Subject: Remote-controlled humanoid robot for our toy range

Hello,

We sell electronic toys to retail chains and want a remote-controlled humanoid robot for children of six and over. It should seem to walk, dance, talk and play music on smooth indoor floors. We expect to sell 60,000 a year.

It should stand 400 mm tall, give or take 10 mm, and weigh no more than 1.2 kg without the remote. With feet together and arms down it must fit a box 260 mm wide and 150 mm deep inside. It should travel at 0.15 m/s or more and must not tip over with both arms held out in front.

For dancing, the arms should lift forwards by at least 100 degrees and sideways by 60, the elbows bend by 70, and the upper body turn 20 degrees each way. An arm should reach the horizontal within a second and stay in a pose without draining the battery. The head need only turn by hand, 25 degrees each way. It carries nothing. Children will twist the arms and waist while they move, and that must not break anything.

It should notice a hand in front of it, a clap, and a touch on the head.

We need an hour and a half of mixed play per charge, and a recharge within three hours from a USB charger with a micro-USB plug. The remote takes two AA cells, gives at least 24 commands a key each, works from 5 m, and stays within 180 x 100 x 30 mm. Both must pass EN 71 and EN 62115.

Our factory moulds plastics and rubber, presses and bends sheet metal, turns small parts, prints and assembles. Our suppliers cover die casting, springs, gears, motors, batteries, circuit boards, glass and textiles.

Regards,
Product management

**Design reasoning**

## What the toy has to bear

At 1.2 kg the robot weighs 12 N. I allow 110 g for an arm, with its middle 70 mm from the shoulder, so holding it level takes 0.11 x 9.81 x 0.07 = 0.08 N m. The harder case is a child's hand, which can apply far more than any motor here. Each driven limb therefore needs a defined point at which it gives way.

## Walking without falling

True walking means lifting one boot and shifting the weight over the other, with several driven, sensed axes in each leg. That is heavy, and a fall is one error away. Fixed legs on wheels are safe but don't look like walking.

I put wheels in the boots and let the legs swing passively. Thigh and link form a parallelogram, so the boot stays level. With 69 mm between hip and knee and 16 degrees of swing, each boot moves 69 x sin 16 = 19 mm either way. A rocker in the pelvis makes one leg go back as the other goes forward. Running each boot faster than the other in turn produces the stride.

Each boot has two driven wheels 46 mm behind the leg's middle and two free rollers 44 mm ahead of it. Both arms held forward move the centre of mass by 0.22 x 70 / 1.2 = 13 mm, well inside that base. The box depth sets the boot's length, about 130 mm.

A 130-size motor turns at 9,000 rpm unloaded. Spur gears of 59 to 1 bring that to 152 rpm, and 28 mm tyres make it 0.22 m/s. If rolling costs a tenth of the weight, each boot needs 0.6 N x 14 mm = 8 mN m, against 40 rated.

With one boot stopped at each step, the robot would stride at half of its loaded 0.2 m/s, and the brief asks for 0.15. The controller therefore keeps the slower boot rolling at 0.12 m/s, which gives (0.2 + 0.12) / 2 = 0.16 m/s. The price is steps at less than half the pace.

## Arms that hold a pose and give way

Spur gearing at the shoulder could let a raised arm sink, or need current to hold it. A worm with a lead angle under 5 degrees locks itself. But a locked worm also means that a twisted arm strips its teeth, so a sprung clutch sits on the gearbox's output.

Seven worm gearboxes serve two shoulder swings, two arm spreads, two elbows and the waist. They share their later gears and most clutch parts. The swings and the waist use the 130 motor at 365 to 1. The spreads and elbows use a 12 x 10 x 15 mm motor at 487 to 1, because it has to fit inside the arm.

- Swing: 6 mN m x 365 x about 0.23 efficiency gives 0.5 N m at stall, or about 0.3 at the driver's limit of 0.9 A, for a load of 0.08. Unloaded speed is 148 degrees a second and about 124 with the arm level, so 90 degrees takes about 0.7 s.
- Spread and elbow: 1.7 mN m x 487 x 0.24 gives 0.2 N m. Neither load exceeds the 0.08 above.

The clutch has 45 degree ramps. Its spring presses with 42 N when lifted, and ramp radius and friction together act like a lever of 6.8 mm, so it slips at 0.29 N m. The lighter spring, 25 N, gives 0.17. At the muzzle's tip, 140 mm from the shoulder axis, 0.29 N m is 2 N.

When the large clutch slips, the last pair of gears carries 0.29 / 0.0063 = 46 N. On teeth 4 mm wide of module 0.7 that is 46 / (4 x 0.7 x 0.26) = 63 MPa. Acetal would be near its yield, so these gears are 30% glass-filled nylon. Worms and clutch discs are plain nylon, so that they don't rub acetal on acetal.

## A waist that is also a cable duct

A central shaft would block the way for the leg leads. Instead a hollow acetal collar is keyed into the pelvis. The torso stands on its middle flange, a second flange keeps it from tilting, and the drive works on 22 teeth at its top. The leads pass through a bore of at least 15 mm.

The neck is a similar collar without a drive; a squeezed foam ring supplies the friction. The elbow's lead enters the upper arm 9.3 mm from the spread axis, where its hole stays inside the shoulder cap however far the arm is raised.

## Shells split where the axes want it

At 60,000 a year, injection-moulded ABS pays for its tools and gives bosses, bearings and ribs in one shot. Blow moulding would give hollow limbs but no gearbox seats.

Head, torso and shoulder caps split front and back. Pelvis, legs and the rest of the arms split side to side, so hip, knee and elbow bores lie along the mould's pull and come out round. Walls are 1.6 to 2.3 mm, and bosses have 0.7 degrees of draft. Most shells need no slides. The collars do, because their flanges face across the pull.

The visor is smoked polycarbonate, which hides the eye lamps until they light. Tyres are a soft elastomer stretched onto acetal wheels.

## Power, senses and the remote

With one boot motor at a time, mixed play would average 0.4 A, and a 600 mAh cell would last 1.5 hours. The second boot motor adds 1.3 / 5 = 0.26 A when running light, which would cut that to 0.6 / 0.66 = 0.9 hours. The cell is therefore a pack of two 500 mAh lithium polymer pouches in parallel, which lasts 1 / 0.66 = 1.5 hours. It is 14 mm thick, and the backpack has room for it. The charger is set to 0.5 A, because at 0.3 A the pack would take over three hours. The controller runs no more than five motors at once and the drivers limit each to 0.9 A, so five blocked motors draw 4.5 A, below the 5 A resettable fuse.

Radio would work round corners. Infrared needs a clear view, but the same receiver can see the echo of a lamp in the chest, which detects a hand. A microphone hears claps, and a copper foil under the crown senses touch. The remote has 27 silicone keys over one board. Its battery lid keeps its own screws.

Motors, cell, speaker, sensors, switches, pins and screws are bought.

## Assembly and repair

The chest lies face down. Its board and the waist drive go in first, then the finished arms, head and lower body, and the back closes over them with six screws. The main board and the cell sit outside the back under two covers. To change the cell, one removes the backpack, pulls off the switch cap and lifts the back cover; the torso stays shut.

## Check against the brief

- Height 400 mm: met, 402.7 with feet together and 400 at full stride.
- Mass 1.2 kg: to be weighed. My estimate is about 1.1 kg with the remote.
- Box 260 x 150: met, about 227 x 130. At full stride the boots span 38 mm more, so they must be packed together.
- Speed: met by calculation with both boots at full speed, about 0.2 m/s. Striding at 0.16 m/s isn't secure: at 3.3 V the faster boot drops to 0.178 m/s and the mean to 0.149, so the controller must speed up the slower boot as the cell empties; still to be timed on a low cell.
- Stability with arms forward: met by calculation.
- Movement: met, with 120 degrees forwards, 70 sideways, 80 at the elbow, 25 each way at the waist and 30 at the neck.
- Arm level within a second: about 0.7 s by calculation at 3.7 V; to be tested on a nearly empty cell.
- Pose held without current: met for arms and waist.
- Forced limbs: to be tested. Slip torque depends on friction: with a coefficient of 0.2 instead of 0.15 it is 0.34 N m, which puts about 75 MPa on the last gears' teeth, and above 0.48 the clutch no longer lets go. The grease must be specified to keep the coefficient at 0.2 or less, and the teeth worked out for repeated slips in moist nylon.
- Play time: not shown. The sum gives 1.5 hours, with no margin if the second boot motor runs all the time, and its 0.4 A is an estimate. The average must be worked out from the loaded currents, and the cell enlarged if it exceeds 0.66 A; to be tested. Unbroken dancing draws at least 1.3 A for five motors and 0.2 A for the electronics, so it lasts at most 1 / 1.5 = 0.67 hours, or 40 minutes.
- Recharge: a micro-USB socket is in the back. 1000 mAh at 0.5 A is two hours plus the final taper; to be tested.
- Remote: size met at 155 x 91 x 25.4 mm, over the lamp and the keys, commands met with 27 keys, AA cells met. The 5 m range is to be tested.
- Hand, clap and touch sensing: to be tested.
- Talk and music: a 0.5 W speaker is in the back, but the recordings and the memory they need are still to be worked out.
- EN 71 and EN 62115, including drops and loudness: to be tested.
- 60,000 a year: the moulded parts suit it; tooling isn't costed.

Two weak spots stay open. The robot's weight pushes the feet apart, and the rocker's springs only partly resist it, so it may settle in mid-stride when switched off, up to 130 + 38 = 168 mm deep. It needs stiffer springs, or packaging that holds the boots together. The elbows have no position sensor; the controller times them from their stops. A forced elbow loses its place, so the controller must run it to a stop again.

design.py (build123d, millimetres) builds the pieces and their assembly, and ends with product, the parts list, where each made piece names the folder of its shop programs. Its other words: bodies: what moves as one, the first standing still; joins: how the copies of a body hold; joints: a tree, each at 0 in the pose drawn; stops: copies that meet at the end of a range; loops: pins that close a linkage; couples: gears, screws, belts and cables; rolls: how it runs on the floor; springs: their two ends; cables: drawn only; order: each copy with the way it comes from, and how far; show: about six seconds of the product at work; along: threaded on before the wire is fixed; beside: lies by the product; yearly: how many are made in a year; spec: the ratings, loads, sizes and flows of such a product; drives: what moves each axis; tools: tool points with their payload. Part 1 of 5:

FILE: design.py
"""Remote-controlled humanoid toy, 400 mm tall, with its remote. It faces -y; its left side is +x."""
import math
from functools import cache

from build123d import *


# Mouldings. A half shell stands on its parting plane z = 0 and is pulled along z.
WALL, ARM_WALL, THIGH_WALL, BOOT_WALL, CASE_WALL = 2.0, 1.6, 2.2, 2.3, 1.3
LIP, LIP_HEIGHT, LIP_PLAY = 0.9, 1.2, 0.1
SKIN_DRAFT = math.tan(math.radians(2.5))
DRAFT, MORE_DRAFT = math.tan(math.radians(0.7)), math.tan(math.radians(1.5))
RELIEF, INLAY = 1.0, 1.25  # depth of panel lines and seats; thickness of what lies in a seat
RIB = 1.2  # at the tip
REACH = 70  # beyond every wall
PRESS, CEMENT = 0.06, 0.06  # interference of a locating peg; play of a cemented one
PEG = 3.0
# Tapping screws for plastics: diameter, length, head, head height
BODY_SCREW, SMALL_SCREW, BOARD_SCREW = (2.6, 8, 4.9, 2.1), (2, 8, 3.8, 1.6), (2, 6, 3.8, 1.6)
SPIGOT, SCREW_FLOOR, COVER_FLOOR = 1.0, 1.6, 1.2  # a boss enters its mate by SPIGOT
PILOT_DEPTH, DEEP_MEET = 9.3, 10  # a boss is cored this many screw diameters; in deep shells the bosses meet past the seam, so that this reaches the wall

# Axes
NECK_Z, WAIST_Z, HIP_Z, KNEE_Z = 320.5, 216.8, 186, 117
LEG_X = 39
SHOULDER, SHOULDER_TILT = (45, 287), 18  # where the axis leaves the chest; it rises outward
SPREAD_AT = (27, -2.5)  # in the cap: along the shoulder axis, above it
ARM_V = 3  # the arm's middle lies this far ahead of the shoulder axis
ELBOW_DROP, ELBOW_IN = 47, 8  # the elbow, from the spread axis
NECK_RANGE, WAIST_RANGE, HIP_RANGE = (-30, 30), (-25, 25), (-16, 16)
SWING_RANGE, SPREAD_RANGE, ELBOW_RANGE = (-45, 120), (-4, 70), (0, 80)
OVERRUN = 0.5  # degrees from the end of a driven range to its stop
NECK_POSE, HIP_POSE = -14, (-16, 16)
SWING_POSE, SPREAD_POSE, ELBOW_POSE = (21, -42), (-4, -4), (3, 30)
REMOTE_AT, REMOTE_TURN = (168, -53), 63

# Skins parted across the robot: height, half width, then corners (x, depth) or (x, depth, height) toward the middle
HELMET_FRONT = [(NECK_Z, 23, (22.4, 12), (17, 26), (7, 31)),
                (322.5, 30, (29.2, 16), (22, 37), (8, 43)),
                (336, 38, (37, 18), (29.5, 40), (10, 48)),
                (360, 42, (41, 17), (33, 39), (11, 51)),
                (381, 37.5, (36.5, 15), (30, 34), (10, 47.5)),
                (391, 26, (25, 15), (19, 37), (8, 44)),
                (399.5, 18, (17, 17), (13, 44), (6, 48.5)),
                (402.7, 8, (7.6, 16), (6, 38), (3, 44))]
HELMET_BACK = [(NECK_Z, 23, (22.4, 9), (17, 19), (7, 23)),
               (322.5, 30, (29.2, 10), (22, 22), (8, 27)),
               (336, 38, (37, 14), (28, 29), (10, 35)),
               (360, 42, (40.5, 20), (30, 39), (11, 46)),
               (381, 37.5, (36, 21), (27, 43), (10, 51)),
               (391, 26, (25, 21), (19, 43), (8, 50)),
               (399.5, 18, (17, 18), (13, 37), (6, 43)),
               (402.7, 8, (7.6, 12), (6, 22), (3, 26))]
CHEEK_FRONT = [(325, 27, (26.5, 8), (25, 18), (20, 21)),
               (332, 37.5, (37, 9), (34, 26), (26, 28)),
               (350, 44, (43.7, 9), (39.5, 28), (29, 30)),
               (366, 44, (43.7, 9), (40, 26), (29, 29)),
               (379.5, 44, (43.8, 3), (39, 12), (28, 17)),
               (384, 28, (27.8, 3), (25, 7), (21, 10))]
CHEEK_BACK = [(325, 27, (26.7, 5), (24, 8), (19, 10)),
              (332, 37.5, (37, 9), (32, 14), (25, 17)),
              (350, 44, (43.7, 18), (38, 25), (28, 28)),
              (366, 44, (43.6, 27), (38, 33), (28, 35)),
              (379.5, 44, (43.7, 21), (38, 27), (28, 29)),
              (384, 28, (27.7, 17), (25, 22), (21, 24))]
CHEST = [(WAIST_Z + 0.2, 35, (34.4, 13), (27, 25), (11, 30)),
         (226, 42.5, (41.8, 16), (32, 30), (11, 35)),
         (242, 48.5, (47.7, 18), (38, 34), (12, 38.5)),
         (260, 52, (51.2, 18), (41, 35, 259), (15, 39, 247)),
         (267, 51.5, (50.7, 18), (39.5, 38.5, 268), (13, 44, 254)),
         (285, 45.7, (44.9, 19), (35, 36), (11, 40.5)),
         (298, 41.4, (40.6, 18), (32, 29), (10, 35)),
         (305, 39.1, (38.6, 12), (30, 21), (9, 26))]
BACK = [(WAIST_Z + 0.2, 35, (34.4, 13), (27, 22), (11, 25)),
        (226, 42.5, (41.8, 16), (32, 26), (11, 28.5)),
        (242, 48.5, (47.7, 18), (38, 27.5), (12, 29.5)),
        (260, 52, (51.2, 18), (41, 28), (15, 29.5)),
        (267, 51.5, (50.7, 18), (40, 28), (13, 29.5)),
        (285, 45.7, (44.9, 19), (36, 27.5), (11, 29.5)),
        (298, 41.4, (40.6, 18), (33, 26), (10, 28.5)),
        (305, 39.1, (38.5, 13), (30, 22), (9, 25))]
BACK_FACE = 32  # the flat that the covers sit on
BACK_PLATE = [(222, 31.5), (280, 37), (295, 36), (303.6, 30)]  # height, half width
BACK_COVER = [(223.5, 30.5, (30, 11), (25, 16.5)), (230, 32.5, (31.9, 14.5), (28, 19)), (280, 35.5, (34.9, 14.5), (31, 19))]
BACKPACK = [(280.2, 35.5, (34.7, 19), (28, 27)), (295, 35.5, (34.7, 19), (28, 27)), (303, 31, (30.3, 17), (25, 24)), (305.5, 23, (22.5, 13), (18, 18))]

# Skins parted along a limb: height, from x, to x, depth, chamfers at the two corners; a pair of heights or depths gives the values at the two ends, a chamfer's pair its size along x and in depth
PELVIS = [(168, -15, 13, 21, 3, 3), (176, -25, 22, 25, 3, 3), (200, -28, 24, 25, 3, 3), (212, -27, 23, 25, 3, 3)]
BELT = [(204, -29.5, 26, 38.5, (12, 15), (11, 14)), (211, -30, 26.5, 39.5, (12, 15), (11, 14)), (WAIST_Z - 1.2, -27.5, 24.5, 33, (10, 13), (9, 12))]
SHIELD = [(182.5, -28.5, -18, 11, 2.5, 2.5), (188, -30.5, -18, 16, 2.5, 2.5), (205, -32, -18, 17, 2.5, 2.5), (208, -33, -18, 23, 3, 3),
          (WAIST_Z - 0.6, -31.5, -18, 17, 3, 3)]
THIGH_OUT = [((124, 122), -32, 19, 20, 5, 6), (152, -33, 22, 21.5, 6, 7), (167, -30, 22, 20.5, 7, 7), (184, -25, 20, 18, 8, 7), (197, -17, 15, 14.5, 6, 6),
             (202.5, -8, 8, 10.5, 3, 3)]
THIGH_IN = [((124, 122), -32, 19, 22, 7, 6), (152, -33, 22, 24.5, 7, 7), (167, -30, 22, 13.5, 4, 4), (184, -25, 20, 13.5, 3, 3), (197, -17, 15, 13.5, 3, 3),
            (202.5, -8, 8, 11.5, 3, 3)]
THIGH_PAD = [(-19, 134), (-3, 134), (12, 146), (13, 176), (7, 195), (-9, 195), (-21, 178), (-24, 146)]
TONGUE = [(104, -21, 13, 17.4, 3, 3), (124, -20, 12, 17.4, 3, 3), (129, -15, 8, 16, 3, 3)]
SHIN_OUT = [(26, -21, 58, 31, (9, 12), 13), (52, -21, 52, 30, (9, 12), 13), (76, -21, 39, 24.5, (7, 9), 10), (100, -26, 25, 22.5, 6, 7), (109, -31.5, 22, 23, 6, 6),
            ((114, 111), -26, 19, 21, 5, 5)]
SHIN_IN = [(26, -21, 58, 27.5, 9, 11), (52, -21, 52, 27.5, 9, 11), (76, -21, 39, 25, 7, 9), (100, -26, 25, 22.5, 6, 7), (109, -31.5, 22, 23, 6, 6),
           ((114, 111), -26, 19, 21, 5, 5)]
FOOT_OUT = [(2.5, -60, 65, 36, (13, 16), 13), (13, -63.5, 67, 39.5, (15, 17), 13), (27, -50, 65, 36.5, (16, 19), 13), (44, -28, 57, 27.5, (10, 14), 13)]
FOOT_IN = [(2.5, -60, 65, 28.5, (10, 11), 11), (13, -63.5, 67, 31, (12, 12), 11), (27, -50, 65, 29.5, (13, 14), 11), (44, -28, 57, 24, (9, 10), 11)]
CAP_FRONT = [((-25, -18), 0.6, 35, 19, 3, 7), ((-14, -6.5), 0.6, 39.5, (31, 26), 2, (7, 8)), ((15, 11), 0.6, 39.5, (27.5, 23.5), 2, (7, 7)),
             ((19.5, 17.5), 0.6, 34, 18, 2.5, 6)]
CAP_BACK = [((-25, -18), 0.6, 35, 24.5, 2, (9, 6)), ((-14, -6.5), 0.6, 39.5, 25.5, 2, (7, 5)), ((15, 11), 0.6, 39.5, 25.5, 2, (7, 5)),
            ((19.5, 17.5), 0.6, 34, 19.5, 2, 5)]
BICEP = [(-34.4, -9.6, 11, 16.8, 3, 3), (-27.3, -14, 12.5, 16.8, 3.5, 3.5), (-23.5, -12.5, 11, 14.5, 3.5, 3.5)]  # depths from the elbow's middle
ARM_NECK_OUT = [(-30, -10.5, 10, 4.5, 2, 2), (-19, -6.3, 6.3, 4.5, 2, 2), (-6.6, -6.25, 6.25, 5.5, 2, 2)]
ARM_NECK_IN = [(-30, -10.5, 10, 19, 3, 3), (-19, -6.3, 6.3, 13, 2.5, 2.5), (-6.6, -6.25, 6.25, 6.5, 2, 2)]
BARREL_ARM = [(-66, -14.5, 14.5, 14.5, 7, 7), (-49, -19.5, 19.5, 19.5, 10, 10), (-21, -19.5, 19.5, 19.5, 10, 10), (-9, -14.7, 14.7, 17, 2.6, 2.6),
              (0, -12.5, 12.5, 15.5, 2.5, 2.5)]
HAND_ARM = [(-57, -11, 11, 11.5, 4, 4), (-38, -16, 17, 18, 5, 5), (-22, -16.5, 18, 18.5, 5, 5), (-9, -14.7, 14.7, 17, 2.6, 2.6), (0, -12.5, 12.5, 15.5, 2.5, 2.5)]
HAND = [(-87, -14, 14, 8, 4, 4), (-79, -16, 16, 14.5, 5, 5), (-66, -15, 15, 14, 5, 5), (-57.6, -10, 10, 9, 3, 3)]
FIST = [(-87, -14, 14, 13, 3, 3), (-79, -16, 16, 19, 3.5, 3.5), (-66, -15, 15, 16, 4, 4), (-57.6, -10, 10, 9, 3, 3)]
THUMB = [(-81, 12, 19.5, 5, 2, 2), (-73, 10, 22, 7.5, 2.5, 2.5), (-62, 5, 14, 6, 2, 2)]

# Head
VISOR = [(0, 326.5), (21, 328.5), (30.5, 343), (31, 380), (20, 387), (12, 394.5)]  # half outlines run up the +x side
VISOR_CORNER, VISOR_LEDGE, VISOR_BOSS_Z = 18, 2, 20
HEAD_SCREWS = [(14, 384.5), (19, 339)]
EYE_SCREWS = [(17, 351)]
EYE_AT, EYE_PITCH, EYE_DOTS, EYE_MASK_Z, EYE_BOARD_Z = (13.5, 367), 2.6, (7, 6), 37, 27
EYE_DOT, PUPIL, DIFFUSER_WALL = 1.6, (3, 2), 1  # the pupil's columns and rows stay dark
EYE_BOX, EYE_PLATE = [count * EYE_PITCH + 1 for count in EYE_DOTS], [(25, 346.5), (25, 378)]
FOIL_DEPTH, FOIL_SIZE, FOIL_GLUE = 15, (12, 26), 0.03  # the touch electrode sticks to the inside of the crown's flat, with no air between
EAR_AT, EAR_RADIUS, EAR_SPIGOT = (44.05, 9, 365), 15.5, 3.5
CAMERA_HOLE_Z, CROWN_HOLE = 384, 35
CROWN_WELL = (19.6, 394, -20, 2.2)  # the oval at each rear corner: x, height, floor, radius
NECK_LINE = 314
NECK_RADIUS, NECK_JOURNAL, NECK_BORE, NECK_FOOT = 18.3, 16.6, 15, 294
NECK_LUG, NECK_STOP, NECK_SHELF = (20, 2), 2.4, 296.7  # lug: from the axis, radius; thickness of its stops
NECK_FOAM, NECK_RING = 2, 1.34  # the friction ring, and the room that squeezes it by 33%

# Torso
TORSO_SCREWS = [(25.7, 295.8), (43, 259), (29, 224.5)]
WINDOW_Z, BUTTON_Z, MICROPHONE_Z, SENSOR_Z = 279, 264.5, 245.5, 233.5
VENT = [(20, 225.5), (32.5, 224), (39.5, 237.5), (25.5, 232.5)]
VENT_PEG = (28, 229.5, 23.5)  # and its tip
STERNUM, BELLY = [(8.5, 271), (11, 293)], [(13, 219.5), (7, 228), (9, 240), (6, 249.5)]
CHEST_NOTCH, CHEST_LINE = [(3.5, 286), (5, 291.5)], [(29, 294), (33, 275), (24, 260), (12, 254.5)]
RIB_LINES = [[(21, 233.6), (40, 240.8)], [(12, 245.5), (24, 250), (39, 263)]]
BUTTON_SHIELD = [(4.5, 255), (9.7, 260.5), (9, 270)]
SIDE_RING, SLITS = (14.5, 264), (27, 239.5, 3)  # slits: the first one's foot, pitch
WINDOW, WINDOW_SEAT, SENSOR, SENSOR_SEAT, MICROPHONE_SEAT = 7, 40.6, 9, 37.6, 35.5
SENSOR_LAMP_SEAT = 33.2
BUTTON, BUTTON_SEAT, BUTTON_TOP = 3.6, 39.4, 45.5
TACT_SWITCH, BUTTON_TRAVEL, BUTTON_PLAY = (6, 3.5, 5), 0.3, 0.25  # side, body, over the plunger
CHEST_BOARD, CRADLE_RIBS, CUP_FLOOR = [(17.5, 259.5), (17.5, 284)], (27, 40), 1.4
WIRE_WINDOW, BACKPACK_STAND = (25.3, 270, 10, 15), 6  # a seven-way plug passes beside the other leads
CHEST_BOARD_Z, CHEST_BOARD_SCREWS, CHEST_PADS = 31.5, [(14, 279)], (8, 261.3)
SPEAKER_Z, SPEAKER_RADIUS = 276.6, 18
GRILLE = {5.5: range(190, 351, 40), 9.5: range(226, 315, 22), 14: range(230, 311, 16)}  # rings of sound holes, all below the cell
BOARD_STAND, BOARD_THICKNESS, BOARD_CORNER = 3.5, 1.6, 3
MAIN_BOARD = [(28.5, 226.5), (30, 236), (30, 261), (19, 261), (19, 277)]
MAIN_BOARD_SCREWS, BACKPACK_SCREWS = [(23, 232.3), (12, 271.8)], [(27, 289)]
RECESS, RECESS_FLOOR = (14, 238.5, 266), (10.4, 11.8)  # half width, from, to; its floor above the back
SWITCH_AT, SWITCH_THROW, USB_AT, LAMP_AT = (0, 259), 2, (-1, 246), (8.5, 246)
SLIDE_SWITCH, KNOB, SWITCH_CAP = (8.6, 4.4, 4.7), (2, 4), (10, 5.5, 3)  # knob: side, height
USB_SOCKET, USB_PLAY = (8, 2.9, 6.2), 0.3  # micro-USB B, over its flared mouth
CELL_SIZE, CELL_Z = (40, 14, 20), 290.8  # two 702040 pouches, one on the other, 1000 mAh
CELL_PLAY, CELL_SWELL, CELL_RIM = 0.5, 2.5, 5.5  # room round the pouch and over it; height of its pocket's rim
JOURNAL, JOURNAL_FLANGE, SHOULDER_BOX = 9, 11.5, 28.4  # radii; the gearbox's parting lies this far inside the chest
SHOULDER_STAY = (3.1, 1.7)  # radii
SWING_LUG, SWING_LUG_X = (15, 2, 33), (-7.8, -3.8)  # from the axis, half width at the tip, angle of the flanks; from, to
SWING_STOPS, STOP_RIB = {1: (10.7, 7.5), -1: (-7.5, -10.5)}, 3.4  # in the chest and the back: above the axis, tip; thickness
WAIST_BOX = (7.5, -18.6, 247.8)  # its output axis and parting
WAIST_TEETH, WAIST_MODULE, WAIST_JOURNAL, WAIST_GEAR_Z = (18, 22), 1, 12, (226.5, 231)  # pinion, collar
WAIST_SEAT, WAIST_THRUST, WAIST_FLANGE, WAIST_PLAY = (215.7, 216.9), 17.5, 16.3, 0.1  # the lands of pelvis and torso; radii of the collar's flanges
WAIST_KEY, WAIST_GUARD = (15.5, 4), 233.5  # from the axis, width; top of the sleeve that keeps the leads off the teeth
WAIST_LUG, WAIST_LUG_Z = (20.5, 2), (220.3, 223.8)  # from the axis, half width at the tip

# Pelvis and legs
PELVIS_SIDE, HIP_JOURNAL, HIP_HEX, HIP_END, HIP_SHAFT, HIP_WIRES = 25, 6.5, 9, -3, (3, 50), 11.5
LINK_ROD, PLUG_WAY = (3, 80), (5.4, 3.6)  # a two-pin plug passes a hole or a slot of these sizes
PELVIS_SCREWS = [(-20, 197), (18.2, 197), (-13, 176)]
BUCKLE_FACE, BUCKLE_Z = -34.4, 202
BUCKLE = [(11.5, 197.5), (15, 202.5), (11.5, 208.5), (6, 208.5), (4.5, 206.5)]
LINK_OFFSET, LINK_EYE, LINK_Z = 12, 2.7, (0.3, 3.3)  # the parallelogram's short side; 0.1 of play in each eye lets the body pitch 0.5 degrees either way
LEG_PLAY = 0.1  # round the hip's and the knee's journals
ROCKER_ARM, ROCKER_LEVER, ROCKER_BALL, ROCKER_STEM = 19, 9.5, 2.7, 2.8
ROCKER_BEAM, ROCKER_NECK, ROCKER_PRONG = (11, 4), 2.3, (3.35, 1.7)  # width, thickness; radius; from the axis, radius. 40 MPa with 20 N on each boot
SPRING_ARM, SPRING_POST, SPRING_PEG, SPRING_PIN = 11, (17.2, 181.5), 1.3, (2.5, 40)
KNEE_EAR, KNEE_GAP = 13, 17.7
THIGH_SCREWS, THIGH_PEGS, PAD_PEG_Z = [(-0.5, 146, 1), (1, 170, 1)], [(-13, 144), (-13, 168)], 16
THIGH_LINE = [(-23, 158), (-24, 137), (-15, 135), (-6, 140), (10, 138)]
BOOT_SCREWS = [(-48, 16.5), (-11, 69), (47, 42)]
ANKLE_AT, ANKLE_RADIUS, ANKLE_SEAT = (16, 39), 18.5, 31.5
TOE_AT, TOE_FACING, TOE_RADIUS, TOE_WIDTH = (-21, 44), 140, 11, 24
TOE_LINE = [(-39, 21), (-46, 40)]
SOLE_LINE = [(-42, 17), (-33, 23), (-18, 22), (-8, 15.5), (50, 15.5)]
INSTEP_LINE, HEEL_LINES = [(-39, 26.5), (-31, 30), (-19, 29), (-8, 23)], [[(8, 63), (30, 63), (39, 53)], [(12, 70), (29, 70)]]
WHEEL_Y, WHEEL_RADIUS, WHEEL_WIDTH, TYRE = 46, 14, 8, 2
TYRE_STRETCH = 0.5  # the tyre's bore is moulded this much under the rim's radius
FOOT_BOX_Z, FOOT_BOX_TILT = 3.4, 45
ROLLER_Y, ROLLER_Z, ROLLER_RADIUS, ROLLER_WIDTH, ROLLER_PIN, AXLE = -44, 4, 6, 12, 40, 32

# Arms
CAP_SCREWS = [(5.2, 14.4), (32.6, 12.7)]
CAP_INSERT, CAP_PEGS, CAP_PEG_Z = [(3.6, -12.5), (30.5, -5.5), (30, 10), (3.6, 13.5)], [(9, -4), (17, 4)], 22
ARM_HEAD, ARM_TRUNNION = (9, 6.35), 3  # radius, half width
LEAD_HOLE = (9.3, 1.3)  # for the elbow's lead: from the spread axis, radius; it stays inside the cap's wall however far the arm is raised
BICEP_SCREWS, FOREARM_SCREWS = [(-3.1, -28), (3.1, -28)], [(-9.3, -42), (9.3, -42)]
DRUM, CHEEK = (12, 14), (11.5, 14.3, 17.1)  # radius, half width; radius, from, to
SPREAD_BOX_TURN, ELBOW_BOX_TURN, ELBOW_BOX_Z = 122, -72, -6.9
PAD_SIZE, PAD_Y, PAD_PEGS, BARREL_LINES, HAND_ARM_LINE = (12, 27), -35, (-8, 8), (-18, -52), -24
PAD_RIM, DRUM_LINES = (1.6, 0.5), (-3, 3)  # width and height of the plinth under a pad
SLEEVE, ELBOW_PIVOT, ARM_SLOT = 8.2, 5, (11, 7.5)  # radii; where the slot in the cap starts, its top
ELBOW_STOP = (6.4, 9.5, 35, 1.6)  # two lugs in arcs: radii, angle, depth; 16 MPa with 15 N at the hand
WRIST, HAND_SCREWS, FINGERS = 10, [(0, -73)], (-7, 0, 7)
MUZZLE_NECK, MUZZLE_RADIUS, MUZZLE_LENGTH = 9.5, 22.5, 25

# Gearing. A gearbox has its output axis on z and its worm in the plane z = 0.
MODULE, OUT_MODULE, SHIFT, WHEEL_SHIFT, BACKLASH = 0.5, 0.7, 0.3, -0.1, 0.05
WORM_WHEEL, PINION, WHEEL, OUT_PINION, OUT_WHEEL, AXLE_WHEEL = 24, 10, 26, 8, 18, 27  # teeth
FINE_MODULE, FINE_WHEEL = 0.4, 32  # worm and wheel of the small motors
CENTRES, WORM_CENTRES, AXLE_CENTRES = 9.1, 9.05, 12.35
FACE, OUT_FACE, LAYER = 2.2, 4, 2.7  # tooth widths; from one wheel to the next
PIN, RUNNING, PIN_GUIDE = 2, 2.2, 2.04  # steel pins, the bores that run on them, and their holes in a lid
KNURL, SNUG = 0.08, 0.01  # a knurl stands this much over its shaft's diameter; the bore that it bites into is this much under
TIGHT = PIN - SNUG
SHAFT_FLAT, SHAFT_ENDS, PUSH_NUT = 0.7, (-5, 25), (3, 0.5)  # push nut: radius, height
WORM_RADIUS, WORM_HUB, WORM_PAST, WORM_PLAY = 3.5, 5.8, 2.8, 0.02
FIRST_WHEEL_Z, CHAMBER, CASE_FLOOR, CASE_ROOF = 1.6, 7.3, (1.45, 3.1), (11.5, 12.9)
OUT_HUB, OUT_SQUARE = 3.5, 4.4
CLUTCH_RADIUS, CLUTCH_LUG, CLUTCH_PLAY = 5.3, (6.5, 2.4), 0.15  # two lugs: from the axis, width
CLUTCH_RAMPS, RAMP_RING, RAMP_HEIGHT, RAMP_ANGLE = 6, (3.4, 4.9), 0.7, 45
CLUTCH_Z, CLUTCH_CAP = (13, 15, 16.8, 20.5, 24.4), (22.7, 23.8)  # disc, ramps, spring seat, the dog's end, the pocket's floor; from, to
CLUTCH_SPRING = {"wire": 1, "outer": 8, "active_coils": 2, "free_length": 8.1, "fitted_length": round(CLUTCH_CAP[0] - CLUTCH_Z[2], 1)}  # 32 N, 42 N lifted
LIGHT_CLUTCH_SPRING = {**CLUTCH_SPRING, "wire": 0.9, "free_length": 8}  # 19 N, 25 N lifted
# Both springs have closed and ground ends, so that they stay clear of solid while the dog rides over the ramps.
# Gears and clutches are greased. With friction 0.15 a clutch slips at 6.8 mm x its spring's force (5.8 with 0.1, 8.2 with 0.2, and it lets go up to 0.48);
# the large motors then stall at 0.5 N m and the small ones at 0.2.
CLUTCH_SLIP = (0.29, 0.17)  # N m, with either spring
SPRING_STROKE = SPRING_ARM * ROCKER_LEVER / ROCKER_ARM * math.tan(math.radians(HIP_RANGE[1]))  # either way from the middle
ROCKER_SPRINGS = [{"wire": 0.6, "outer": 4.4, "active_coils": 10, "free_length": 12.5,
                   "fitted_length": round(SPRING_POST[0] - 2 * SPRING_PEG + way * SPRING_STROKE, 1)} for way in (-1, 1)]  # 1 N on the left, 9 N on the right
# Motors: can diameter, across flats, length, boss, shaft, distance of the face from the worm wheel's axis
MOTOR_130, MOTOR_N20 = (20, 15, 27, 6, 2, 8.5), (12, 10, 15, 4, 1.5, 7.8)
MOTOR_TAGS, TAG_LENGTH, TAG_WINDOW = 0.66, 1.8, 4.4  # the solder tags stand this share of the can's diameter apart
# Gearboxes: motor, bearing of the worm from the first pin, screw ears (x, y, direction to the case), pegs
BOXES = {"torso": (MOTOR_130, -90, [(-1.5, -9.7, 80), (21, 4.9, -90)], []),
         "spread": (MOTOR_N20, 52, [(1.5, -9.5, 90), (-6, 11, 52)], [(8.3, -4.5), (13, -2.3)]),
         "elbow": (MOTOR_N20, -90, [(21.6, 0.7, -90), (26, -18.7, 90)], [(13.6, 1.5), (8.6, 4.3)])}
CASE_EAR, FOOT_EAR = 6.2, 7.5
CASE_PEG, SENSOR_PEGS, SENSOR_SIZE = 2, [(-3.6, 3.6), (-3.6, -3.6)], (11, 2)
FOOT_PINS = [AXLE_CENTRES + k * CENTRES for k in range(4)]  # three pins and the motor, along y from the axle
FOOT_ROOF, FOOT_FLOOR, FOOT_SCREWS, FOOT_MOUNTS = (12.9, 14.3), 1.6, [(10.4, 19)], [(13.2, 27.5)]
WORM_RATIO = WORM_WHEEL * (WHEEL / PINION) ** 2 * OUT_WHEEL / OUT_PINION  # 365
FINE_RATIO = WORM_RATIO * FINE_WHEEL / WORM_WHEEL  # 487
FOOT_RATIO = (WHEEL / PINION) ** 3 * AXLE_WHEEL / OUT_PINION  # 59

MOTORS_AT_ONCE = 5  # the controller runs no more, so that a half-empty cell still gives the drivers their 2.7 V
PLUG_X, PLUG_Y, PLUG_PITCH, PLUG_HEIGHT, CELL_PLUG = 23.3, 239.6, 4.6, 4.4, (0, 273)  # five plugs down each side of the main board

# Remote
REMOTE = [(35, -38.5), (45, -48.5), (64, -48.5), (78, -34), (66, 11), (72, 27), (62, 41.5), (38, 41.5), (31, 37)]
REMOTE_PANEL = [(56, -32), (63, -21), (52, 30)]
REMOTE_HALF, REMOTE_BOARD_Z, MAT, KEY_TOP = 12, 6, 1.0, 13.4  # heights from the seam; the mat's is its thickness
REMOTE_SCREWS, REMOTE_POSTS, REMOTE_PEGS = [(65, -37), (61, 32)], [(48, -22), (44, 20)], [(53, -4)]
KEY_PAD, KEY_PAD_CENTRE = (34.5, 13.5), [(-4, -4), (4, -4), (4, 4), (-4, 4)]
KEY_PAD_WING = [(-4.2, 6), (4.2, 6), (9.8, 11.6), (6.5, 15), (-6.5, 15), (-9.8, 11.6)]
KEY_UPPER = [(-9.5, 14.5), (9.5, 14.5), (11.5, 19), (6, 24), (-6, 24), (-11.5, 19)]
KEY_LOWER = [(-5, 3), (5, 3), (9.5, 8), (8.5, 12.5), (-8.5, 12.5), (-9.5, 8)]
KEYS = [(0, -15.8, 19), (10, -7, 15), (34.8, -7, 14), (26.5, -15.5, 14), (43.5, -15.5, 14), (8.8, -24.5, 14.5), (26.3, -24.5, 14.5), (43.8, -24.5, 14.5)]  # x, y, length
KEY_WIDTH = 6.4
SKIRT, KEY_TRAVEL, PILL = (0.85, 1.1, 0.4), 0.8, (4, 0.5)  # spread, rise, thickness; a carbon pill's diameter and thickness
BAY, BAY_Y, BAY_CELL_Z, LID, LID_SCREWS = (56, 30.5), 10, -2.9, (76, 36, 1.6), [(33.5, 10)]  # two AA cells, IEC LR6
CONTACT, CONTACT_TAG, CELL_PADS = (11, 0.4), (2.5, 4.5), (41, -8)  # side, thickness; width, length; where the cells' leads reach the board
LID_FLOOR, RETAINER = (1.8, 3.2), (4.4, 0.5)  # from, to, under a screw's head; the washer that keeps the screw in the lid
REMOTE_LINES = [[(8, -35.3), (34, -35.3)], [(60, -36), (68, -25), (62, 4)]]
REMOTE_EDGE, REMOTE_SWITCH_X, REMOTE_PADS_Y = 37, 18, 27.8
AA_CELL = (14.3, 50.3)


# ---------------------------------------------------------------- Sculpted skins

def leaning(rows, k, lean):
    """The first and the last row lean inward, which gives a body's ends their draft."""
    return lean * (1 - 2 * k / (len(rows) - 1))


def symmetric(rows, lean=SKIN_DRAFT):
    """The net of a skin that is the same left and right."""
    net = []
    for k, (y, width, *corners) in enumerate(rows):
        half = [(width, y, 0), *((x, (own[0] if own else y) + leaning(rows, k, lean) * z, z) for x, z, *own in corners)]
        net.append([(-x, y, z) for x, y, z in half] + half[::-1])
    return net


def bevelled(rows, lean=SKIN_DRAFT):
    """The net of a skin whose section is a box with two chamfers."""
    pair = lambda v: v if isinstance(v, tuple) else (v, v)
    net = []
    for k, (y, x0, x1, depth, first, second) in enumerate(rows):
        (y0, y1), (d0, d1), (a0, b0), (a1, b1) = pair(y), pair(depth), pair(first), pair(second)
        corners = [(x0, 0), (x0 + SKIN_DRAFT * (d0 - b0), d0 - b0), (x0 + a0, d0), (x1 - a1, d1), (x1 - SKIN_DRAFT * (d1 - b1), d1 - b1), (x1, 0)]
        net.append([(x, y0 + (y1 - y0) * (x - x0) / (x1 - x0) + leaning(rows, k, lean) * z, z) for x, z in corners])
    return net


def blended(lengths, blend):
    """A chain of straights with its corners blended over that distance: for each span, its poles as (point, share of the way to the next)."""
    shares = [min(blend / length, 0.5) if length > 2.6 * blend else 0.5 for length in lengths]
    spans, last = [], len(lengths) - 1
    for k, share in enumerate(shares):
        start, end = share * (k > 0), 1 - share * (k < last)
        if end > start:
            spans.append([(k, start), (k, end)])
        if k < last:
            spans.append([(k, end), (k, 1), (k + 1, shares[k + 1])])
    return spans


def inset_net(net, depth):
    """The net of corner points moved inward by depth; the rim stays on the parting plane and the ends stay flat."""
    rows, columns = len(net), len(net[0])
    facing = lambda i, j: (net[i + 1][j + 1] - net[i][j]).cross(net[i + 1][j] - net[i][j + 1]).normalized()
    ends = {i: (net[i][-1] - net[i][0]).cross(net[i][columns // 2] - net[i][0]).normalized() * way for i, way in ((0, 1), (rows - 1, -1))}
    moved = []
    for i, row in enumerate(net):
        moved.append([])
        for j, point in enumerate(row):
            faces = [(facing(a, b), -depth) for a in (i - 1, i) for b in (j - 1, j) if 0 <= a < rows - 1 and 0 <= b < columns - 1]
            fixed = [(ends.get(i), -depth)] * (i in ends) + [(Vector(0, 0, 1), 0)] * (j in (0, columns - 1))
            shift = Vector()
            for _ in range(12):
                shift += sum((n * (d - shift.dot(n)) for n, d in faces), Vector()) / len(faces)
                for n, d in fixed * 4:
                    shift += n * (d - shift.dot(n))
            moved[-1].append(point + shift)
    return moved


def sculpt(net, inset=0, blend=(3, 3), side=1):
    """Half a body, standing on the parting plane z = 0: a loft along y through rows of corner points, blended across and along."""
    net = [[Vector(p) for p in row] for row in net]
    across = blended([sum((r[j + 1] - r[j]).length for r in net) / len(net) for j in range(len(net[0]) - 1)], blend[0])
    along = blended([((a[0] - b[0]).length + (a[-1] - b[-1]).length) / 2 for a, b in zip(net, net[1:])], blend[1])
    net = [[Vector(p.X, p.Y, side * p.Z) for p in row] for row in (inset_net(net, inset) if inset else net)]
    between = lambda row, j, v: row[j] * (1 - v) + row[j + 1] * v
    pole = lambda i, u, j, v: between(net[i], j, v) * (1 - u) + between(net[i + 1], j, v) * u
    faces = [Face.make_bezier_surface([[pole(*a, *b) for b in span] for a in step]) for step in along for span in across]
    ends = [[Edge.make_bezier(*[pole(*a, *b) for b in span]) for span in across] for a in (along[0][0], along[-1][-1])]
    rims = [Edge.make_bezier(*[pole(*a, *b) for a in step]) for b in (across[0][0], across[-1][-1]) for step in along]
    chords = [Edge.make_line(row[0], row[-1]) for row in (net[0], net[-1])]
    faces += [Face(Wire([*edges, chord])) for edges, chord in zip(ends, chords)] + [Face(Wire(rims + chords))]
    return Solid(Shell(faces))


# ---------------------------------------------------------------- Moulded features

def both(points):
    """Each point and its mirror image across x = 0."""
    return [(way * x, y) for x, y in points for way in ((1, -1) if x else (1,))]


def whole(half):
    """A symmetric outline from its +x half."""
    return [*half, *((-x, y) for x, y in reversed(half) if x)]


def polar(radius, angle, centre=(0, 0)):
    return centre[0] + radius * math.cos(math.radians(angle)), centre[1] + radius * math.sin(math.radians(angle))


def rectangle(width, height, centre=(0, 0)):
    return [(centre[0] + x * width / 2, centre[1] + y * height / 2) for x, y in ((-1, -1), (1, -1), (1, 1), (-1, 1))]


def hexagon(across_flats, centre=(0, 0), turn=0):
    return [polar(across_flats / math.sqrt(3), turn + 60 * k, centre) for k in range(6)]


def outline(points, radius=0, grow=0, z=0):
    """A counter-clockwise polygon, grown all round, with rounded corners."""
    corners, spans = [Vector(x, y, z) for x, y in points], []
    for before, at, after in zip(corners[-1:] + corners, corners, corners[1:] + corners[:1]):
        a, b = (at - before).normalized(), (after - at).normalized()
        turn, out = math.atan2(a.cross(b).Z, a.dot(b)), (a + b).cross(Vector(0, 0, 1)).normalized()
        tip = at + out * (grow / math.cos(turn / 2))
        fits = min(radius, 0.45 * min((at - before).length, (after - at).length) / abs(math.tan(turn / 2)))
        r = max(fits + grow * math.copysign(1, turn), 0.25) if radius else 0
        run = r * abs(math.tan(turn / 2))
        spans.append((tip - a * run, tip - out * math.copysign(r / math.cos(turn / 2) - r, turn), tip + b * run))
    edges = []
    for span, following in zip(spans, spans[1:] + spans[:1]):
        edges += [Edge.make_three_point_arc(*span)] if radius else []
        edges.append(Edge.make_line(span[2], following[0]))
    return Wire(edges)


def stack(points, levels, radius=0):
    """A loft of one outline through levels (z, grown by)."""
    return Solid.make_loft([outline(points, radius, grow, z) for z, grow in levels], ruled=True)


def prism(points, z0, z1, radius=0, grow=0, draft=0):
    """An outline from z0 to z1; it widens by the draft on the way."""
    if not draft:
        return Solid.extrude(Face(outline(points, radius, grow, z0)), (0, 0, z1 - z0))
    return stack(points, [(z0, grow), (z1, grow + draft * abs(z1 - z0))], radius)


def hipped(centre, levels, turn=0):
    """A loft of rectangles (z, width, height)."""
    return Location((*centre, 0), turn) * Solid.make_loft([outline(rectangle(w, h), z=z) for z, w, h in levels], ruled=True)


def post(at, radius, z0, z1, draft=DRAFT):
    """A round post from z0 to z1; it widens by the draft on the way."""
    base, height = Plane((*at, z0), x_dir=(1, 0, 0), z_dir=(0, 0, z1 - z0)), abs(z1 - z0)
    return Solid.make_cone(radius, radius + draft * height, height, base) if draft else Solid.make_cylinder(radius, height, base)


def tube(at, outer, inner, z0, z1):
    """A hollow boss whose tip is at z0."""
    return post(at, outer, z0, z1) - post(at, inner, z0, z0 + math.copysign(min(abs(z1 - z0), 12 * inner), z1 - z0), -DRAFT)


def rib(start, end, tip, side, thickness=RIB):
    """A rib from its tip out to the wall on that side."""
    way = Vector(*end) - Vector(*start)
    middle = (Vector(*start) + way / 2)
    more = 2 * DRAFT * (REACH - side * tip)
    return hipped((middle.X, middle.Y), [(tip, way.length, thickness), (side * REACH, way.length + more, thickness + more)], math.degrees(math.atan2(way.Y, way.X)))


def turned(profile, plane=Plane.XY, side=0):
    """A profile (radius, along) revolved about the plane's normal; with side, only the half on that side of z = 0."""
    start = Plane(plane.origin, x_dir=plane.z_dir.cross(Vector(0, 0, 1)) * -side, z_dir=plane.z_dir) if side else plane
    face = Face(Wire.make_polygon([start.from_local_coords((r, 0, z)) for r, z in profile]))
    return Solid.revolve(face, 180 if side else 360, Axis(start.origin, start.z_dir))


def along_x(shape):
    """A shape drawn along z, laid along x; its x becomes y."""
    return Plane.YZ.location * shape


def along_y(shape):
    """A shape drawn along z, stood along y; its x stays."""
    return Rot(-90, 0, 0) * shape


def band(points, width):
    """The outline of a line of that width through the points."""
    line, sides = [Vector(*p) for p in points], ([], [])
    for k, at in enumerate(line):
        a, b = (at - line[k - 1] if k else line[1] - at).normalized(), (line[k + 1] - at if k < len(line) - 1 else at - line[k - 1]).normalized()
        out = (a + b).cross(Vector(0, 0, 1)) * (width / 2 / (1 + a.dot(b)))
        for edge, p in zip(sides, (at + out, at - out)):
            edge.append((p.X, p.Y))
    return sides[0] + sides[1][::-1]


def arc_slot(centre, radius, middle, half_angle, width, z0, z1):
    ends = [Vector(*polar(radius, middle + a, centre)) for a in (-half_angle, 0, half_angle)]
    with BuildSketch(Plane.XY.offset(z0)) as slot:
        SlotArc(Edge.make_three_point_arc(*ends), width)
    return Solid.extrude(slot.face().moved(Location((0, 0, z0 - slot.face().center().Z))), (0, 0, z1 - z0))


def sector(centre, inner, outer, middle, half_angle, z0, z1):
    near, far = ([Vector(*polar(radius, middle + a, centre), z0) for a in (-half_angle, 0, half_angle)] for radius in (inner, outer))
    edges = [Edge.make_three_point_arc(*far), Edge.make_line(far[2], near[2]), Edge.make_three_point_arc(*near[::-1]), Edge.make_line(near[0], far[0])]
    return Solid.extrude(Face(Wire(edges)), (0, 0, z1 - z0))


def threaded_boss(at, screw, tip, root, draft=DRAFT):
    """The boss that a tapping screw cuts its thread into."""
    return post(at, screw[0], tip, root, draft) - post(at, 0.42 * screw[0], tip, tip + math.copysign(min(abs(root - tip), PILOT_DEPTH * screw[0]), root - tip), -DRAFT)


def well_boss(at, screw, tip, side):
    return post(at, screw[2] / 2 + 1.45, tip, side * REACH)


def well(at, screw, tip, side, spigot=SPIGOT, under_head=SCREW_FLOOR):
    """What is cored out of a well boss: the seat for the mating boss, the clearance hole and the well for the head."""
    seat, floor, head, length = screw[0] + 0.1, spigot + under_head, screw[2] / 2 + 0.25, REACH - side * tip
    mouth = [(0, -0.5), (seat + 0.1, -0.5), (seat, spigot), (screw[0] / 2 + 0.15, spigot)] if spigot else [(0, -0.5), (screw[0] / 2 + 0.15, -0.5)]
    return turned([*mouth, (screw[0] / 2 + 0.15, floor), (head, floor), (head + DRAFT * length, length), (0, length)],
                  Plane((*at, tip), x_dir=(1, 0, 0), z_dir=(0, 0, side)))


def rim(bodies):
    """The outline of a skin on the parting plane."""
    faces = [f for body in bodies for f in body.faces().filter_by(Plane.XY) if abs(f.center().Z) < 1e-4]
    faces = [f if f.normal_at().Z > 0 else -f for f in faces]
    return faces[0].fuse(*faces[1:]) if len(faces) > 1 else faces[0]


def ties(at, radius, room, side, tip=0):
    """Webs that join a boss fully to the walls close beside it."""
    ways = {}
    for gap, nearest, _ in sorted((edge.distance_to_with_closest_points(Vector(*at)) for edge in room.edges()), key=lambda found: found[0]):
        angle = math.degrees(math.atan2(nearest.Y - at[1], nearest.X - at[0]))
        if 0.7 * radius < gap < radius + 1.3 and all(abs((angle - other + 180) % 360 - 180) > 55 for other in ways):
            ways[angle] = gap
    if len(ways) == 2:  # in a corner
        corner = sum((Vector(*polar(gap, angle)) for angle, gap in ways.items()), Vector())
        ways[math.degrees(math.atan2(corner.Y, corner.X))] = corner.length
    return [rib(polar(0.65 * radius, angle, at), polar(gap + 1, angle, at), tip, side, 1.4 * radius) for angle, gap in ways.items()]


def half_shell(skin, side, screws=(), screw=BODY_SCREW, inside=(), raised=(), dents=(), wall=WALL, lip=LIP, deep=()):
    """The half of a hollow skin on that side. Screws (x, y) go in from side -1, or from the side given third; side 1 has the locating lip.
    inside: ribs and bosses, which run out into the wall; raised: what stands on the outside; dents: what is sunk into it;
    deep: the screws whose bosses meet past the seam, on side 1."""
    heads = [at[:2] for at in screws if side == (*at, -1)[2]]
    threads = [at[:2] for at in screws if at[:2] not in heads]
    ring = lambda a, b: rim(skin(-1, a)).cut(rim(skin(-1, b)))
    pulled = lambda faces, height: [Solid.extrude(f, (0, 0, -height)) for f in faces.faces() if f.area > 3]
    meet = lambda at: DEEP_MEET if at in deep else 0
    webs = [web for points, radius in ((heads, screw[2] / 2 + 1.45), (threads, screw[0])) for at in points
            for web in ties(at, radius, rim(skin(side, wall)), side, meet(at) if side > 0 else 0)]
    with BuildPart() as room:
        add(skin(side, wall))
        if screws or inside:
            add([*(well_boss(at, screw, meet(at), side) for at in heads), *(threaded_boss(at, screw, meet(at) - side * SPIGOT, side * REACH) for at in threads),
                 *webs, *inside], mode=Mode.SUBTRACT)
    with BuildPart() as shell:
        add([*skin(side, 0), *raised])
        add([room.part, *(pulled(ring(lip, wall + 0.15), LIP_HEIGHT + 0.2) if lip and side < 0 else ())], mode=Mode.SUBTRACT)
        if deep and side < 0:
            add([post(at, screw[2] / 2 + 1.45, DEEP_MEET, 0) for at in deep])
        add([*dents, *(well(at, screw, meet(at), side) for at in heads)], mode=Mode.SUBTRACT)
        standing = [threaded_boss(at, screw, -side * SPIGOT, 0) for at in threads if at not in deep]
        if lip and side > 0:
            standing += pulled(Compound(ring(LIP + LIP_PLAY, 2 * LIP + LIP_PLAY).intersect(rim([shell.part]))), LIP_HEIGHT)
        if standing:
            add(standing)
    return shell.part


def sunk(skin, side, shapes, depth=RELIEF):
    """The layer of the shapes that lies outside a skin, down to that depth: seats and panel lines."""
    return Compound(shapes).cut(*skin(side, depth)).solids()


def proud(skin, side, shapes, height=RELIEF):
    """Panels that stand that much above the skin."""
    return (Compound(shapes) & skin(side, -height)[0]).solids()


def pegs_at(points, tip, side, play=0):
    """Tapered pegs, or with play the holes that they are cemented into."""
    return [post(at, (PEG + play) / 2, tip, side * REACH) for at in points]


def inlay(skin, side, shape, behind=(), top=RELIEF - 0.05 - INLAY, grooves=(), seat=RELIEF):
    """A piece that follows the skin within a shape and lies in a seat, with pegs or bosses behind it."""
    floor = skin(side, seat - 0.05)[0]
    with BuildPart() as piece:
        add(shape)
        add(skin(side, top)[0], mode=Mode.INTERSECT)
        add(floor.cut(*behind) if behind else floor, mode=Mode.SUBTRACT)
        if grooves:
            add(sunk(skin, side, grooves, top + 0.4), mode=Mode.SUBTRACT)
    return piece.part


def mirrored(piece):
    with BuildPart() as other:
        add(mirror(piece, Plane.YZ, mode=Mode.PRIVATE))
    return other.part


# ---------------------------------------------------------------- Gears, clutch and gearboxes

def teeth(count, module=MODULE, shift=0, z=0, less=0):
    """The outline of an involute spur gear, 20 degrees, with a tooth on +x; less comes off all round."""
    angle, pitch = math.radians(20), module * count / 2
    root, tip = pitch - module * (1.25 - shift) - less, pitch + module * (1 + shift) - less
    involute = lambda a: math.tan(a) - a
    half = lambda r: math.degrees((math.pi * module / 2 + 2 * shift * module * math.tan(angle) - BACKLASH - 2 * less) / (2 * pitch)
                                  + involute(angle) - involute(math.acos(min(pitch * math.cos(angle) / r, 1))))
    flank = lambda k, way: [Vector(*polar(r, 360 * k / count + way * half(r)), z) for r in (root, (root + tip) / 2, tip)]
    edges = []
    for k in range(count):
        rise, fall = flank(k, -1), flank(k, 1)[::-1]
        edges += [Edge.make_three_point_arc(*rise), Edge.make_line(rise[2], fall[0]), Edge.make_three_point_arc(*fall), Edge.make_line(fall[2], flank(k + 1, -1)[0])]
    return Face(Wire(edges))


def compound_gear(wheel, wheel_shift, face, pinion, pinion_module, length, module=MODULE):
    with BuildPart() as gear:
        extrude(teeth(wheel, module, wheel_shift), face, dir=(0, 0, 1))
        extrude(teeth(pinion, pinion_module, SHIFT, face), length - face, dir=(0, 0, 1))
        Cylinder(RUNNING / 2, 2 * length, mode=Mode.SUBTRACT)
    return gear.part


@cache
def make_worm_wheel():
    return compound_gear(WORM_WHEEL, 0, 2.5, PINION, MODULE, 1.25 + FIRST_WHEEL_Z + LAYER - 0.1)


@cache
def make_fine_worm_wheel():
    return compound_gear(FINE_WHEEL, 0, 2.5, PINION, MODULE, 1.25 + FIRST_WHEEL_Z + LAYER - 0.1, FINE_MODULE)


@cache
def make_second_gear():
    return compound_gear(WHEEL, WHEEL_SHIFT, FACE, PINION, MODULE, 2 * LAYER - 0.1)


@cache
def make_third_gear():
    return compound_gear(WHEEL, WHEEL_SHIFT, FACE, OUT_PINION, OUT_MODULE, LAYER + OUT_FACE + 0.4)


@cache
def make_output_gear():
    """It runs in the gear case's lid; the clutch disc sits tight on its square, and a push nut under it takes the clutch spring's force."""
    with BuildPart() as gear:
        extrude(teeth(OUT_WHEEL, OUT_MODULE, -SHIFT, FIRST_WHEEL_Z + 2 * LAYER), OUT_FACE, dir=(0, 0, 1))
        add(post((0, 0), OUT_HUB, FIRST_WHEEL_Z + 2 * LAYER + OUT_FACE, CLUTCH_Z[0], 0))
        add(prism(rectangle(OUT_SQUARE, OUT_SQUARE), CLUTCH_Z[0], CLUTCH_Z[1], 0.4))
        Cylinder(RUNNING / 2, 2 * CLUTCH_Z[1], mode=Mode.SUBTRACT)
        add(post((0, 0), PUSH_NUT[0] + 0.2, 0, FIRST_WHEEL_Z + 2 * LAYER + PUSH_NUT[1] + 0.1, 0), mode=Mode.SUBTRACT)
    return gear.part


def ramps(foot, way, turn):
    """Clutch teeth; those of the disc and the dog interlock."""
    (inner, outer), middle = RAMP_RING, 90 / CLUTCH_RAMPS - 0.1
    run = math.degrees(RAMP_HEIGHT / math.tan(math.radians(RAMP_ANGLE)) / (inner + outer))
    corner = lambda r, a, off: polar(r / math.cos(math.radians(off)), a + off)
    tooth = lambda a, z, half: outline([corner(r, a, s * half) for r, s in ((inner, -1), (outer, -1), (outer, 1), (inner, 1))], z=z)
    return [Solid.make_loft([tooth(turn + 360 * k / CLUTCH_RAMPS, foot, middle + run), tooth(turn + 360 * k / CLUTCH_RAMPS, foot + way * RAMP_HEIGHT, middle - run)],
                            ruled=True) for k in range(CLUTCH_RAMPS)]


@cache
def make_clutch_disc():
    with BuildPart() as disc:
        add(post((0, 0), CLUTCH_RADIUS, CLUTCH_Z[0], CLUTCH_Z[1], 0))
        add(ramps(CLUTCH_Z[1], 1, 0))
        add(prism(rectangle(OUT_SQUARE, OUT_SQUARE), 0, REACH, 0.4, -PRESS / 2), mode=Mode.SUBTRACT)
    return disc.part


def d_section(diameter, z0, z1):
    """The sensor shaft's section, or a hole for it."""
    flat = SHAFT_FLAT + (diameter - PIN) / 2
    return post((0, 0), diameter / 2, z0, z1, 0) - prism(rectangle(2, 4, (flat + 1, 0)), z0 - 1, z1 + 1)


def lugged(z0, z1, play=0, lug_play=0, draft=0):
    """The clutch's section, a circle with two lugs; with play, the pocket for it."""
    return [post((0, 0), CLUTCH_RADIUS + play, z0, z1, draft),
            prism(rectangle(2 * (CLUTCH_LUG[0] + play), CLUTCH_LUG[1] + lug_play), z0, z1, 0.4 * (not play), draft=draft)]


@cache
def make_clutch_dog():
    """Its lugs slide in the driven link's slots; it lifts out of the disc when the link is forced or blocked."""
    foot = CLUTCH_Z[1] + RAMP_HEIGHT
    with BuildPart() as dog:
        add(lugged(foot, CLUTCH_Z[3], draft=-DRAFT))
        add(ramps(foot, -1, 180 / CLUTCH_RAMPS))
        add(post((0, 0), CLUTCH_SPRING["outer"] / 2 + 0.15, CLUTCH_Z[2], CLUTCH_Z[3]), mode=Mode.SUBTRACT)
        Cylinder(RUNNING / 2, REACH, mode=Mode.SUBTRACT)
    return dog.part


@cache
def make_clutch_cap():
    """The spring's seat, under a push nut. It is tight on the shaft's flat and in the link's slots, so the sensor follows the link without play."""
    with BuildPart() as cap:
        add(lugged(*CLUTCH_CAP, lug_play=CLUTCH_PLAY + PRESS))
        add(post((0, 0), 2.4, CLUTCH_CAP[0], CLUTCH_CAP[0] - 3, -DRAFT))
        add(d_section(PIN - PRESS, 0, REACH), mode=Mode.SUBTRACT)
    return cap.part


def coil(spring):
    with BuildPart() as envelope:
        Cylinder(spring["outer"] / 2, spring["fitted_length"], align=(Align.CENTER, Align.CENTER, Align.MIN))
        Hole(spring["outer"] / 2 - spring["wire"])
    return envelope.part


@cache
def make_clutch_spring():
    return coil(CLUTCH_SPRING)


@cache
def make_light_clutch_spring():
    return coil(LIGHT_CLUTCH_SPRING)


def worm(shaft, module, pitch, play):
    """Along x, its bore toward +x. Single start, right hand, lead angle under 5 degrees, so that it locks itself. The groove's middle is on +y at x = 0."""
    lead = math.pi * module
    root, tip, half = pitch - 1.25 * module, pitch + module, lambda r: lead / 4 + play + (r - pitch) * math.tan(math.radians(20))
    groove = Face(Wire.make_polygon([(r, 0, way * half(r)) for r, way in ((root, -1), (tip + 0.1, -1), (tip + 0.1, 1), (root, 1))]))
    turn = Solid.sweep(groove, Wire([Edge.make_helix(lead, lead, pitch)]), is_frenet=True)
    core = root - 0.15
    with BuildPart() as screw:
        add(turned([(0, -WORM_PAST - 0.6), (core, -WORM_PAST - 0.6), (tip, 0.6 - WORM_PAST), (tip, WORM_PAST - 0.4), (core, WORM_PAST + 0.8),
                    (core, WORM_HUB), (0, WORM_HUB)], Plane.YZ))
        for k in range(-3, 3):
            add(Plane.YZ.location * Pos(0, 0, k * lead) * turn, mode=Mode.SUBTRACT)
        add(along_x(post((0, 0), (shaft - SNUG) / 2, WORM_HUB, -2, 0)), mode=Mode.SUBTRACT)
    return screw.part


@cache
def make_large_worm():
    return worm(MOTOR_130[4], MODULE, WORM_RADIUS - MODULE, WORM_PLAY)


@cache
def make_small_worm():
    """Its thread is full size: the wheel floats on its pin, which gives the pair 0.07 of backlash."""
    return worm(MOTOR_N20[4], FINE_MODULE, WORM_CENTRES - FINE_MODULE * FINE_WHEEL / 2, 0)


@cache
def make_motor_pinion():
    with BuildPart() as gear:
        extrude(teeth(PINION, MODULE, SHIFT), 2 * FACE, dir=(0, 0, 1))
        Cylinder(TIGHT / 2, REACH, mode=Mode.SUBTRACT)
    return gear.part

@cache
def make_axle_gear():
    with BuildPart() as gear:
        extrude(teeth(AXLE_WHEEL, OUT_MODULE, -SHIFT), OUT_FACE, dir=(0, 0, 1))
        add(post((0, 0), 7, OUT_FACE / 2, OUT_FACE + 0.1) - post((0, 0), 2.5, OUT_FACE + 0.1, OUT_FACE / 2), mode=Mode.SUBTRACT)
        add(post((0, 0), 2.3, 0, -3 * LAYER, -DRAFT))
        Cylinder(TIGHT / 2, REACH, mode=Mode.SUBTRACT)
    return gear.part


def box_layout(kind):
    """The first pin, the point where the worm meets its wheel, and the direction from there to the motor."""
    bearing = BOXES[kind][1]
    return (CENTRES, 0), polar(WORM_CENTRES, bearing, (CENTRES, 0)), bearing + 90


def gear_case_skin(kind, side, inset):
    """Gear chamber, worm tunnel and motor block; inset by CASE_WALL, they are the rooms inside."""
    (can, flats, length, _, _, front), (_, foot, heading) = BOXES[kind][0], box_layout(kind)
    out, hollow = CASE_WALL - inset, inset == CASE_WALL
    inner, outer = CASE_ROOF if side > 0 else CASE_FLOOR
    height = inner if hollow else outer - inset
    tunnel, shoulder = WORM_RADIUS + 0.4 + out, 0.29 * flats + out
    start, end, grow = -WORM_PAST - 1 - out, front - (1.1 if hollow else 0), 2 * out + 0.3
    block = [(0, length + grow, can + grow), (side * shoulder, length + grow - 0.15, can + grow - 0.2),
             (side * (flats / 2 + 0.05 + out), length + grow - 0.3, 0.69 * can + grow - 0.3)]
    return [chamber([(0, CHAMBER), (CENTRES, CHAMBER)], out, side * height),
            hipped(polar((start + end) / 2, heading, foot), [(0, end - start + 0.1, 2 * tunnel + 0.1), (side * tunnel, end - start - 0.05, 2 * tunnel - 0.05)],
                   heading),
            hipped(polar(front + length / 2, heading, foot), block, heading)]


def chamber(circles, grow, height, turn=0, draft=DRAFT):
    """A drafted room round two circles (distance along x, radius)."""
    (a, ra), (b, rb) = circles
    lean = math.degrees(math.acos((ra - rb) / (b - a)))

    def rim_at(z):
        more = grow + draft * (abs(height) - abs(z))
        p, q = ([Vector(*polar(r + more, t, (x, 0)), z) for t in turns] for x, r, turns in ((a, ra, (lean, 180, -lean)), (b, rb, (-lean, 0, lean))))
        return Wire([Edge.make_three_point_arc(*p), Edge.make_line(p[2], q[0]), Edge.make_three_point_arc(*q), Edge.make_line(q[2], p[0])])
    return Rot(0, 0, turn) * Solid.make_loft([rim_at(0), rim_at(height)], ruled=True)


def screw_ear(x, y, toward, height):
    return Location((x, y, 0), toward) * prism(rectangle(6, 4.4, (0.8, 0)), 0, height, 1.9, draft=-DRAFT)


def gear_case(kind, side):
    """The lid (side 1) or the base of a worm gearbox; the motor is cradled between them, and its tags reach out through a window."""
    (can, _, length, boss, _, front), _, ears, pegs = BOXES[kind]
    screws, height = [ear[:2] for ear in ears], CASE_EAR if side > 0 else -CASE_FLOOR[1]
    pin, foot, heading = box_layout(kind)
    inner, outer = (side * z for z in (CASE_ROOF if side > 0 else CASE_FLOOR))
    along = Plane((*foot, 0), x_dir=(0, 0, 1), z_dir=(*polar(1, heading), 0))
    with BuildPart() as case:
        add(gear_case_skin(kind, side, 0) + [screw_ear(*ear, height) for ear in ears])
        add(gear_case_skin(kind, side, CASE_WALL), mode=Mode.SUBTRACT)
        if side < 0:
            add([post((0, 0), 2.1, FIRST_WHEEL_Z - 0.1, inner, 0), *(post(at, PEG / 2, outer, outer - CASE_PEG, 0) for at in pegs)])
        add([along.location * post((0, 0), boss / 2 + 0.1, front - 2, front + 1, 0), 
             along.location * prism(rectangle(TAG_WINDOW, MOTOR_TAGS * can + 3), front + length - 1, front + length + 3, 1),
             post(pin, (PIN_GUIDE if side > 0 else TIGHT) / 2, -REACH, REACH, 0), post((0, 0), OUT_HUB + 0.15 if side > 0 else RUNNING / 2, -REACH, REACH, 0),
             *(post(at, 0.42 * SMALL_SCREW[0], 0, height, -DRAFT) if side > 0 else post(at, SMALL_SCREW[0] / 2 + 0.15, 0, height, 0) for at in screws),
             *(post(at, 0.97 - PRESS / 3, inner, outer, 0) for at in SENSOR_PEGS if side < 0 and kind != "elbow")], mode=Mode.SUBTRACT)
    return case.part


@cache
def make_waist_case_base():
    return gear_case("torso", -1)


@cache
def make_shoulder_case_base():
    """Its stay meets that of the other shoulder in the robot's middle, which keeps both gearboxes out against their journals."""
    pin, floor = box_layout("torso")[0], -CASE_FLOOR[1]
    with BuildPart() as stay:
        add(post(pin, SHOULDER_STAY[0], floor, -SHOULDER_BOX, -DRAFT))
        add(post(pin, SHOULDER_STAY[1], floor, -SHOULDER_BOX), mode=Mode.SUBTRACT)
        split(bisect_by=Plane(SHOULDER_BOXES[0].inverse() * Plane.YZ.offset(0.05).location))
        add(make_waist_case_base())
    return stay.part


@cache
def make_torso_case_lid():
    return gear_case("torso", 1)


@cache
def make_left_spread_case_base():
    return gear_case("spread", -1)


@cache
def make_left_spread_case_lid():
    return gear_case("spread", 1)


@cache
def make_right_spread_case_base():
    return mirrored(make_left_spread_case_base())


@cache
def make_right_spread_case_lid():
    return mirrored(make_left_spread_case_lid())


@cache
def make_elbow_case_base():
    return gear_case("elbow", -1)


@cache
def make_elbow_case_lid():
    return gear_case("elbow", 1)


def foot_chambers(grow, height):
    axle_room = OUT_MODULE * (AXLE_WHEEL / 2 + 1) + 0.2
    return [chamber([(0, axle_room), (FOOT_PINS[0], CHAMBER + 0.2)], grow, height, 90, MORE_DRAFT),
            chamber([(FOOT_PINS[0] - 1, CHAMBER), (FOOT_PINS[3] - 2, CHAMBER)], grow, height, 90, MORE_DRAFT)]


def can_section(motor, grow, z0, z1, draft=0):
    """A flat can motor's outline, with its flats across y."""
    def rim_at(z):
        r, flat = (size / 2 + grow + draft * abs(z - z0) for size in motor[:2])
        x = math.sqrt(r * r - flat * flat)
        return Wire([edge for s in (1, -1) for edge in (Edge.make_three_point_arc((s * x, -s * flat, z), (s * r, 0, z), (s * x, s * flat, z)),
                                                        Edge.make_line((s * x, s * flat, z), (-s * x, s * flat, z)))])
    return Solid.make_loft([rim_at(z0), rim_at(z1)], ruled=True) if draft else Solid.extrude(Face(rim_at(z0)), (0, 0, z1 - z0))
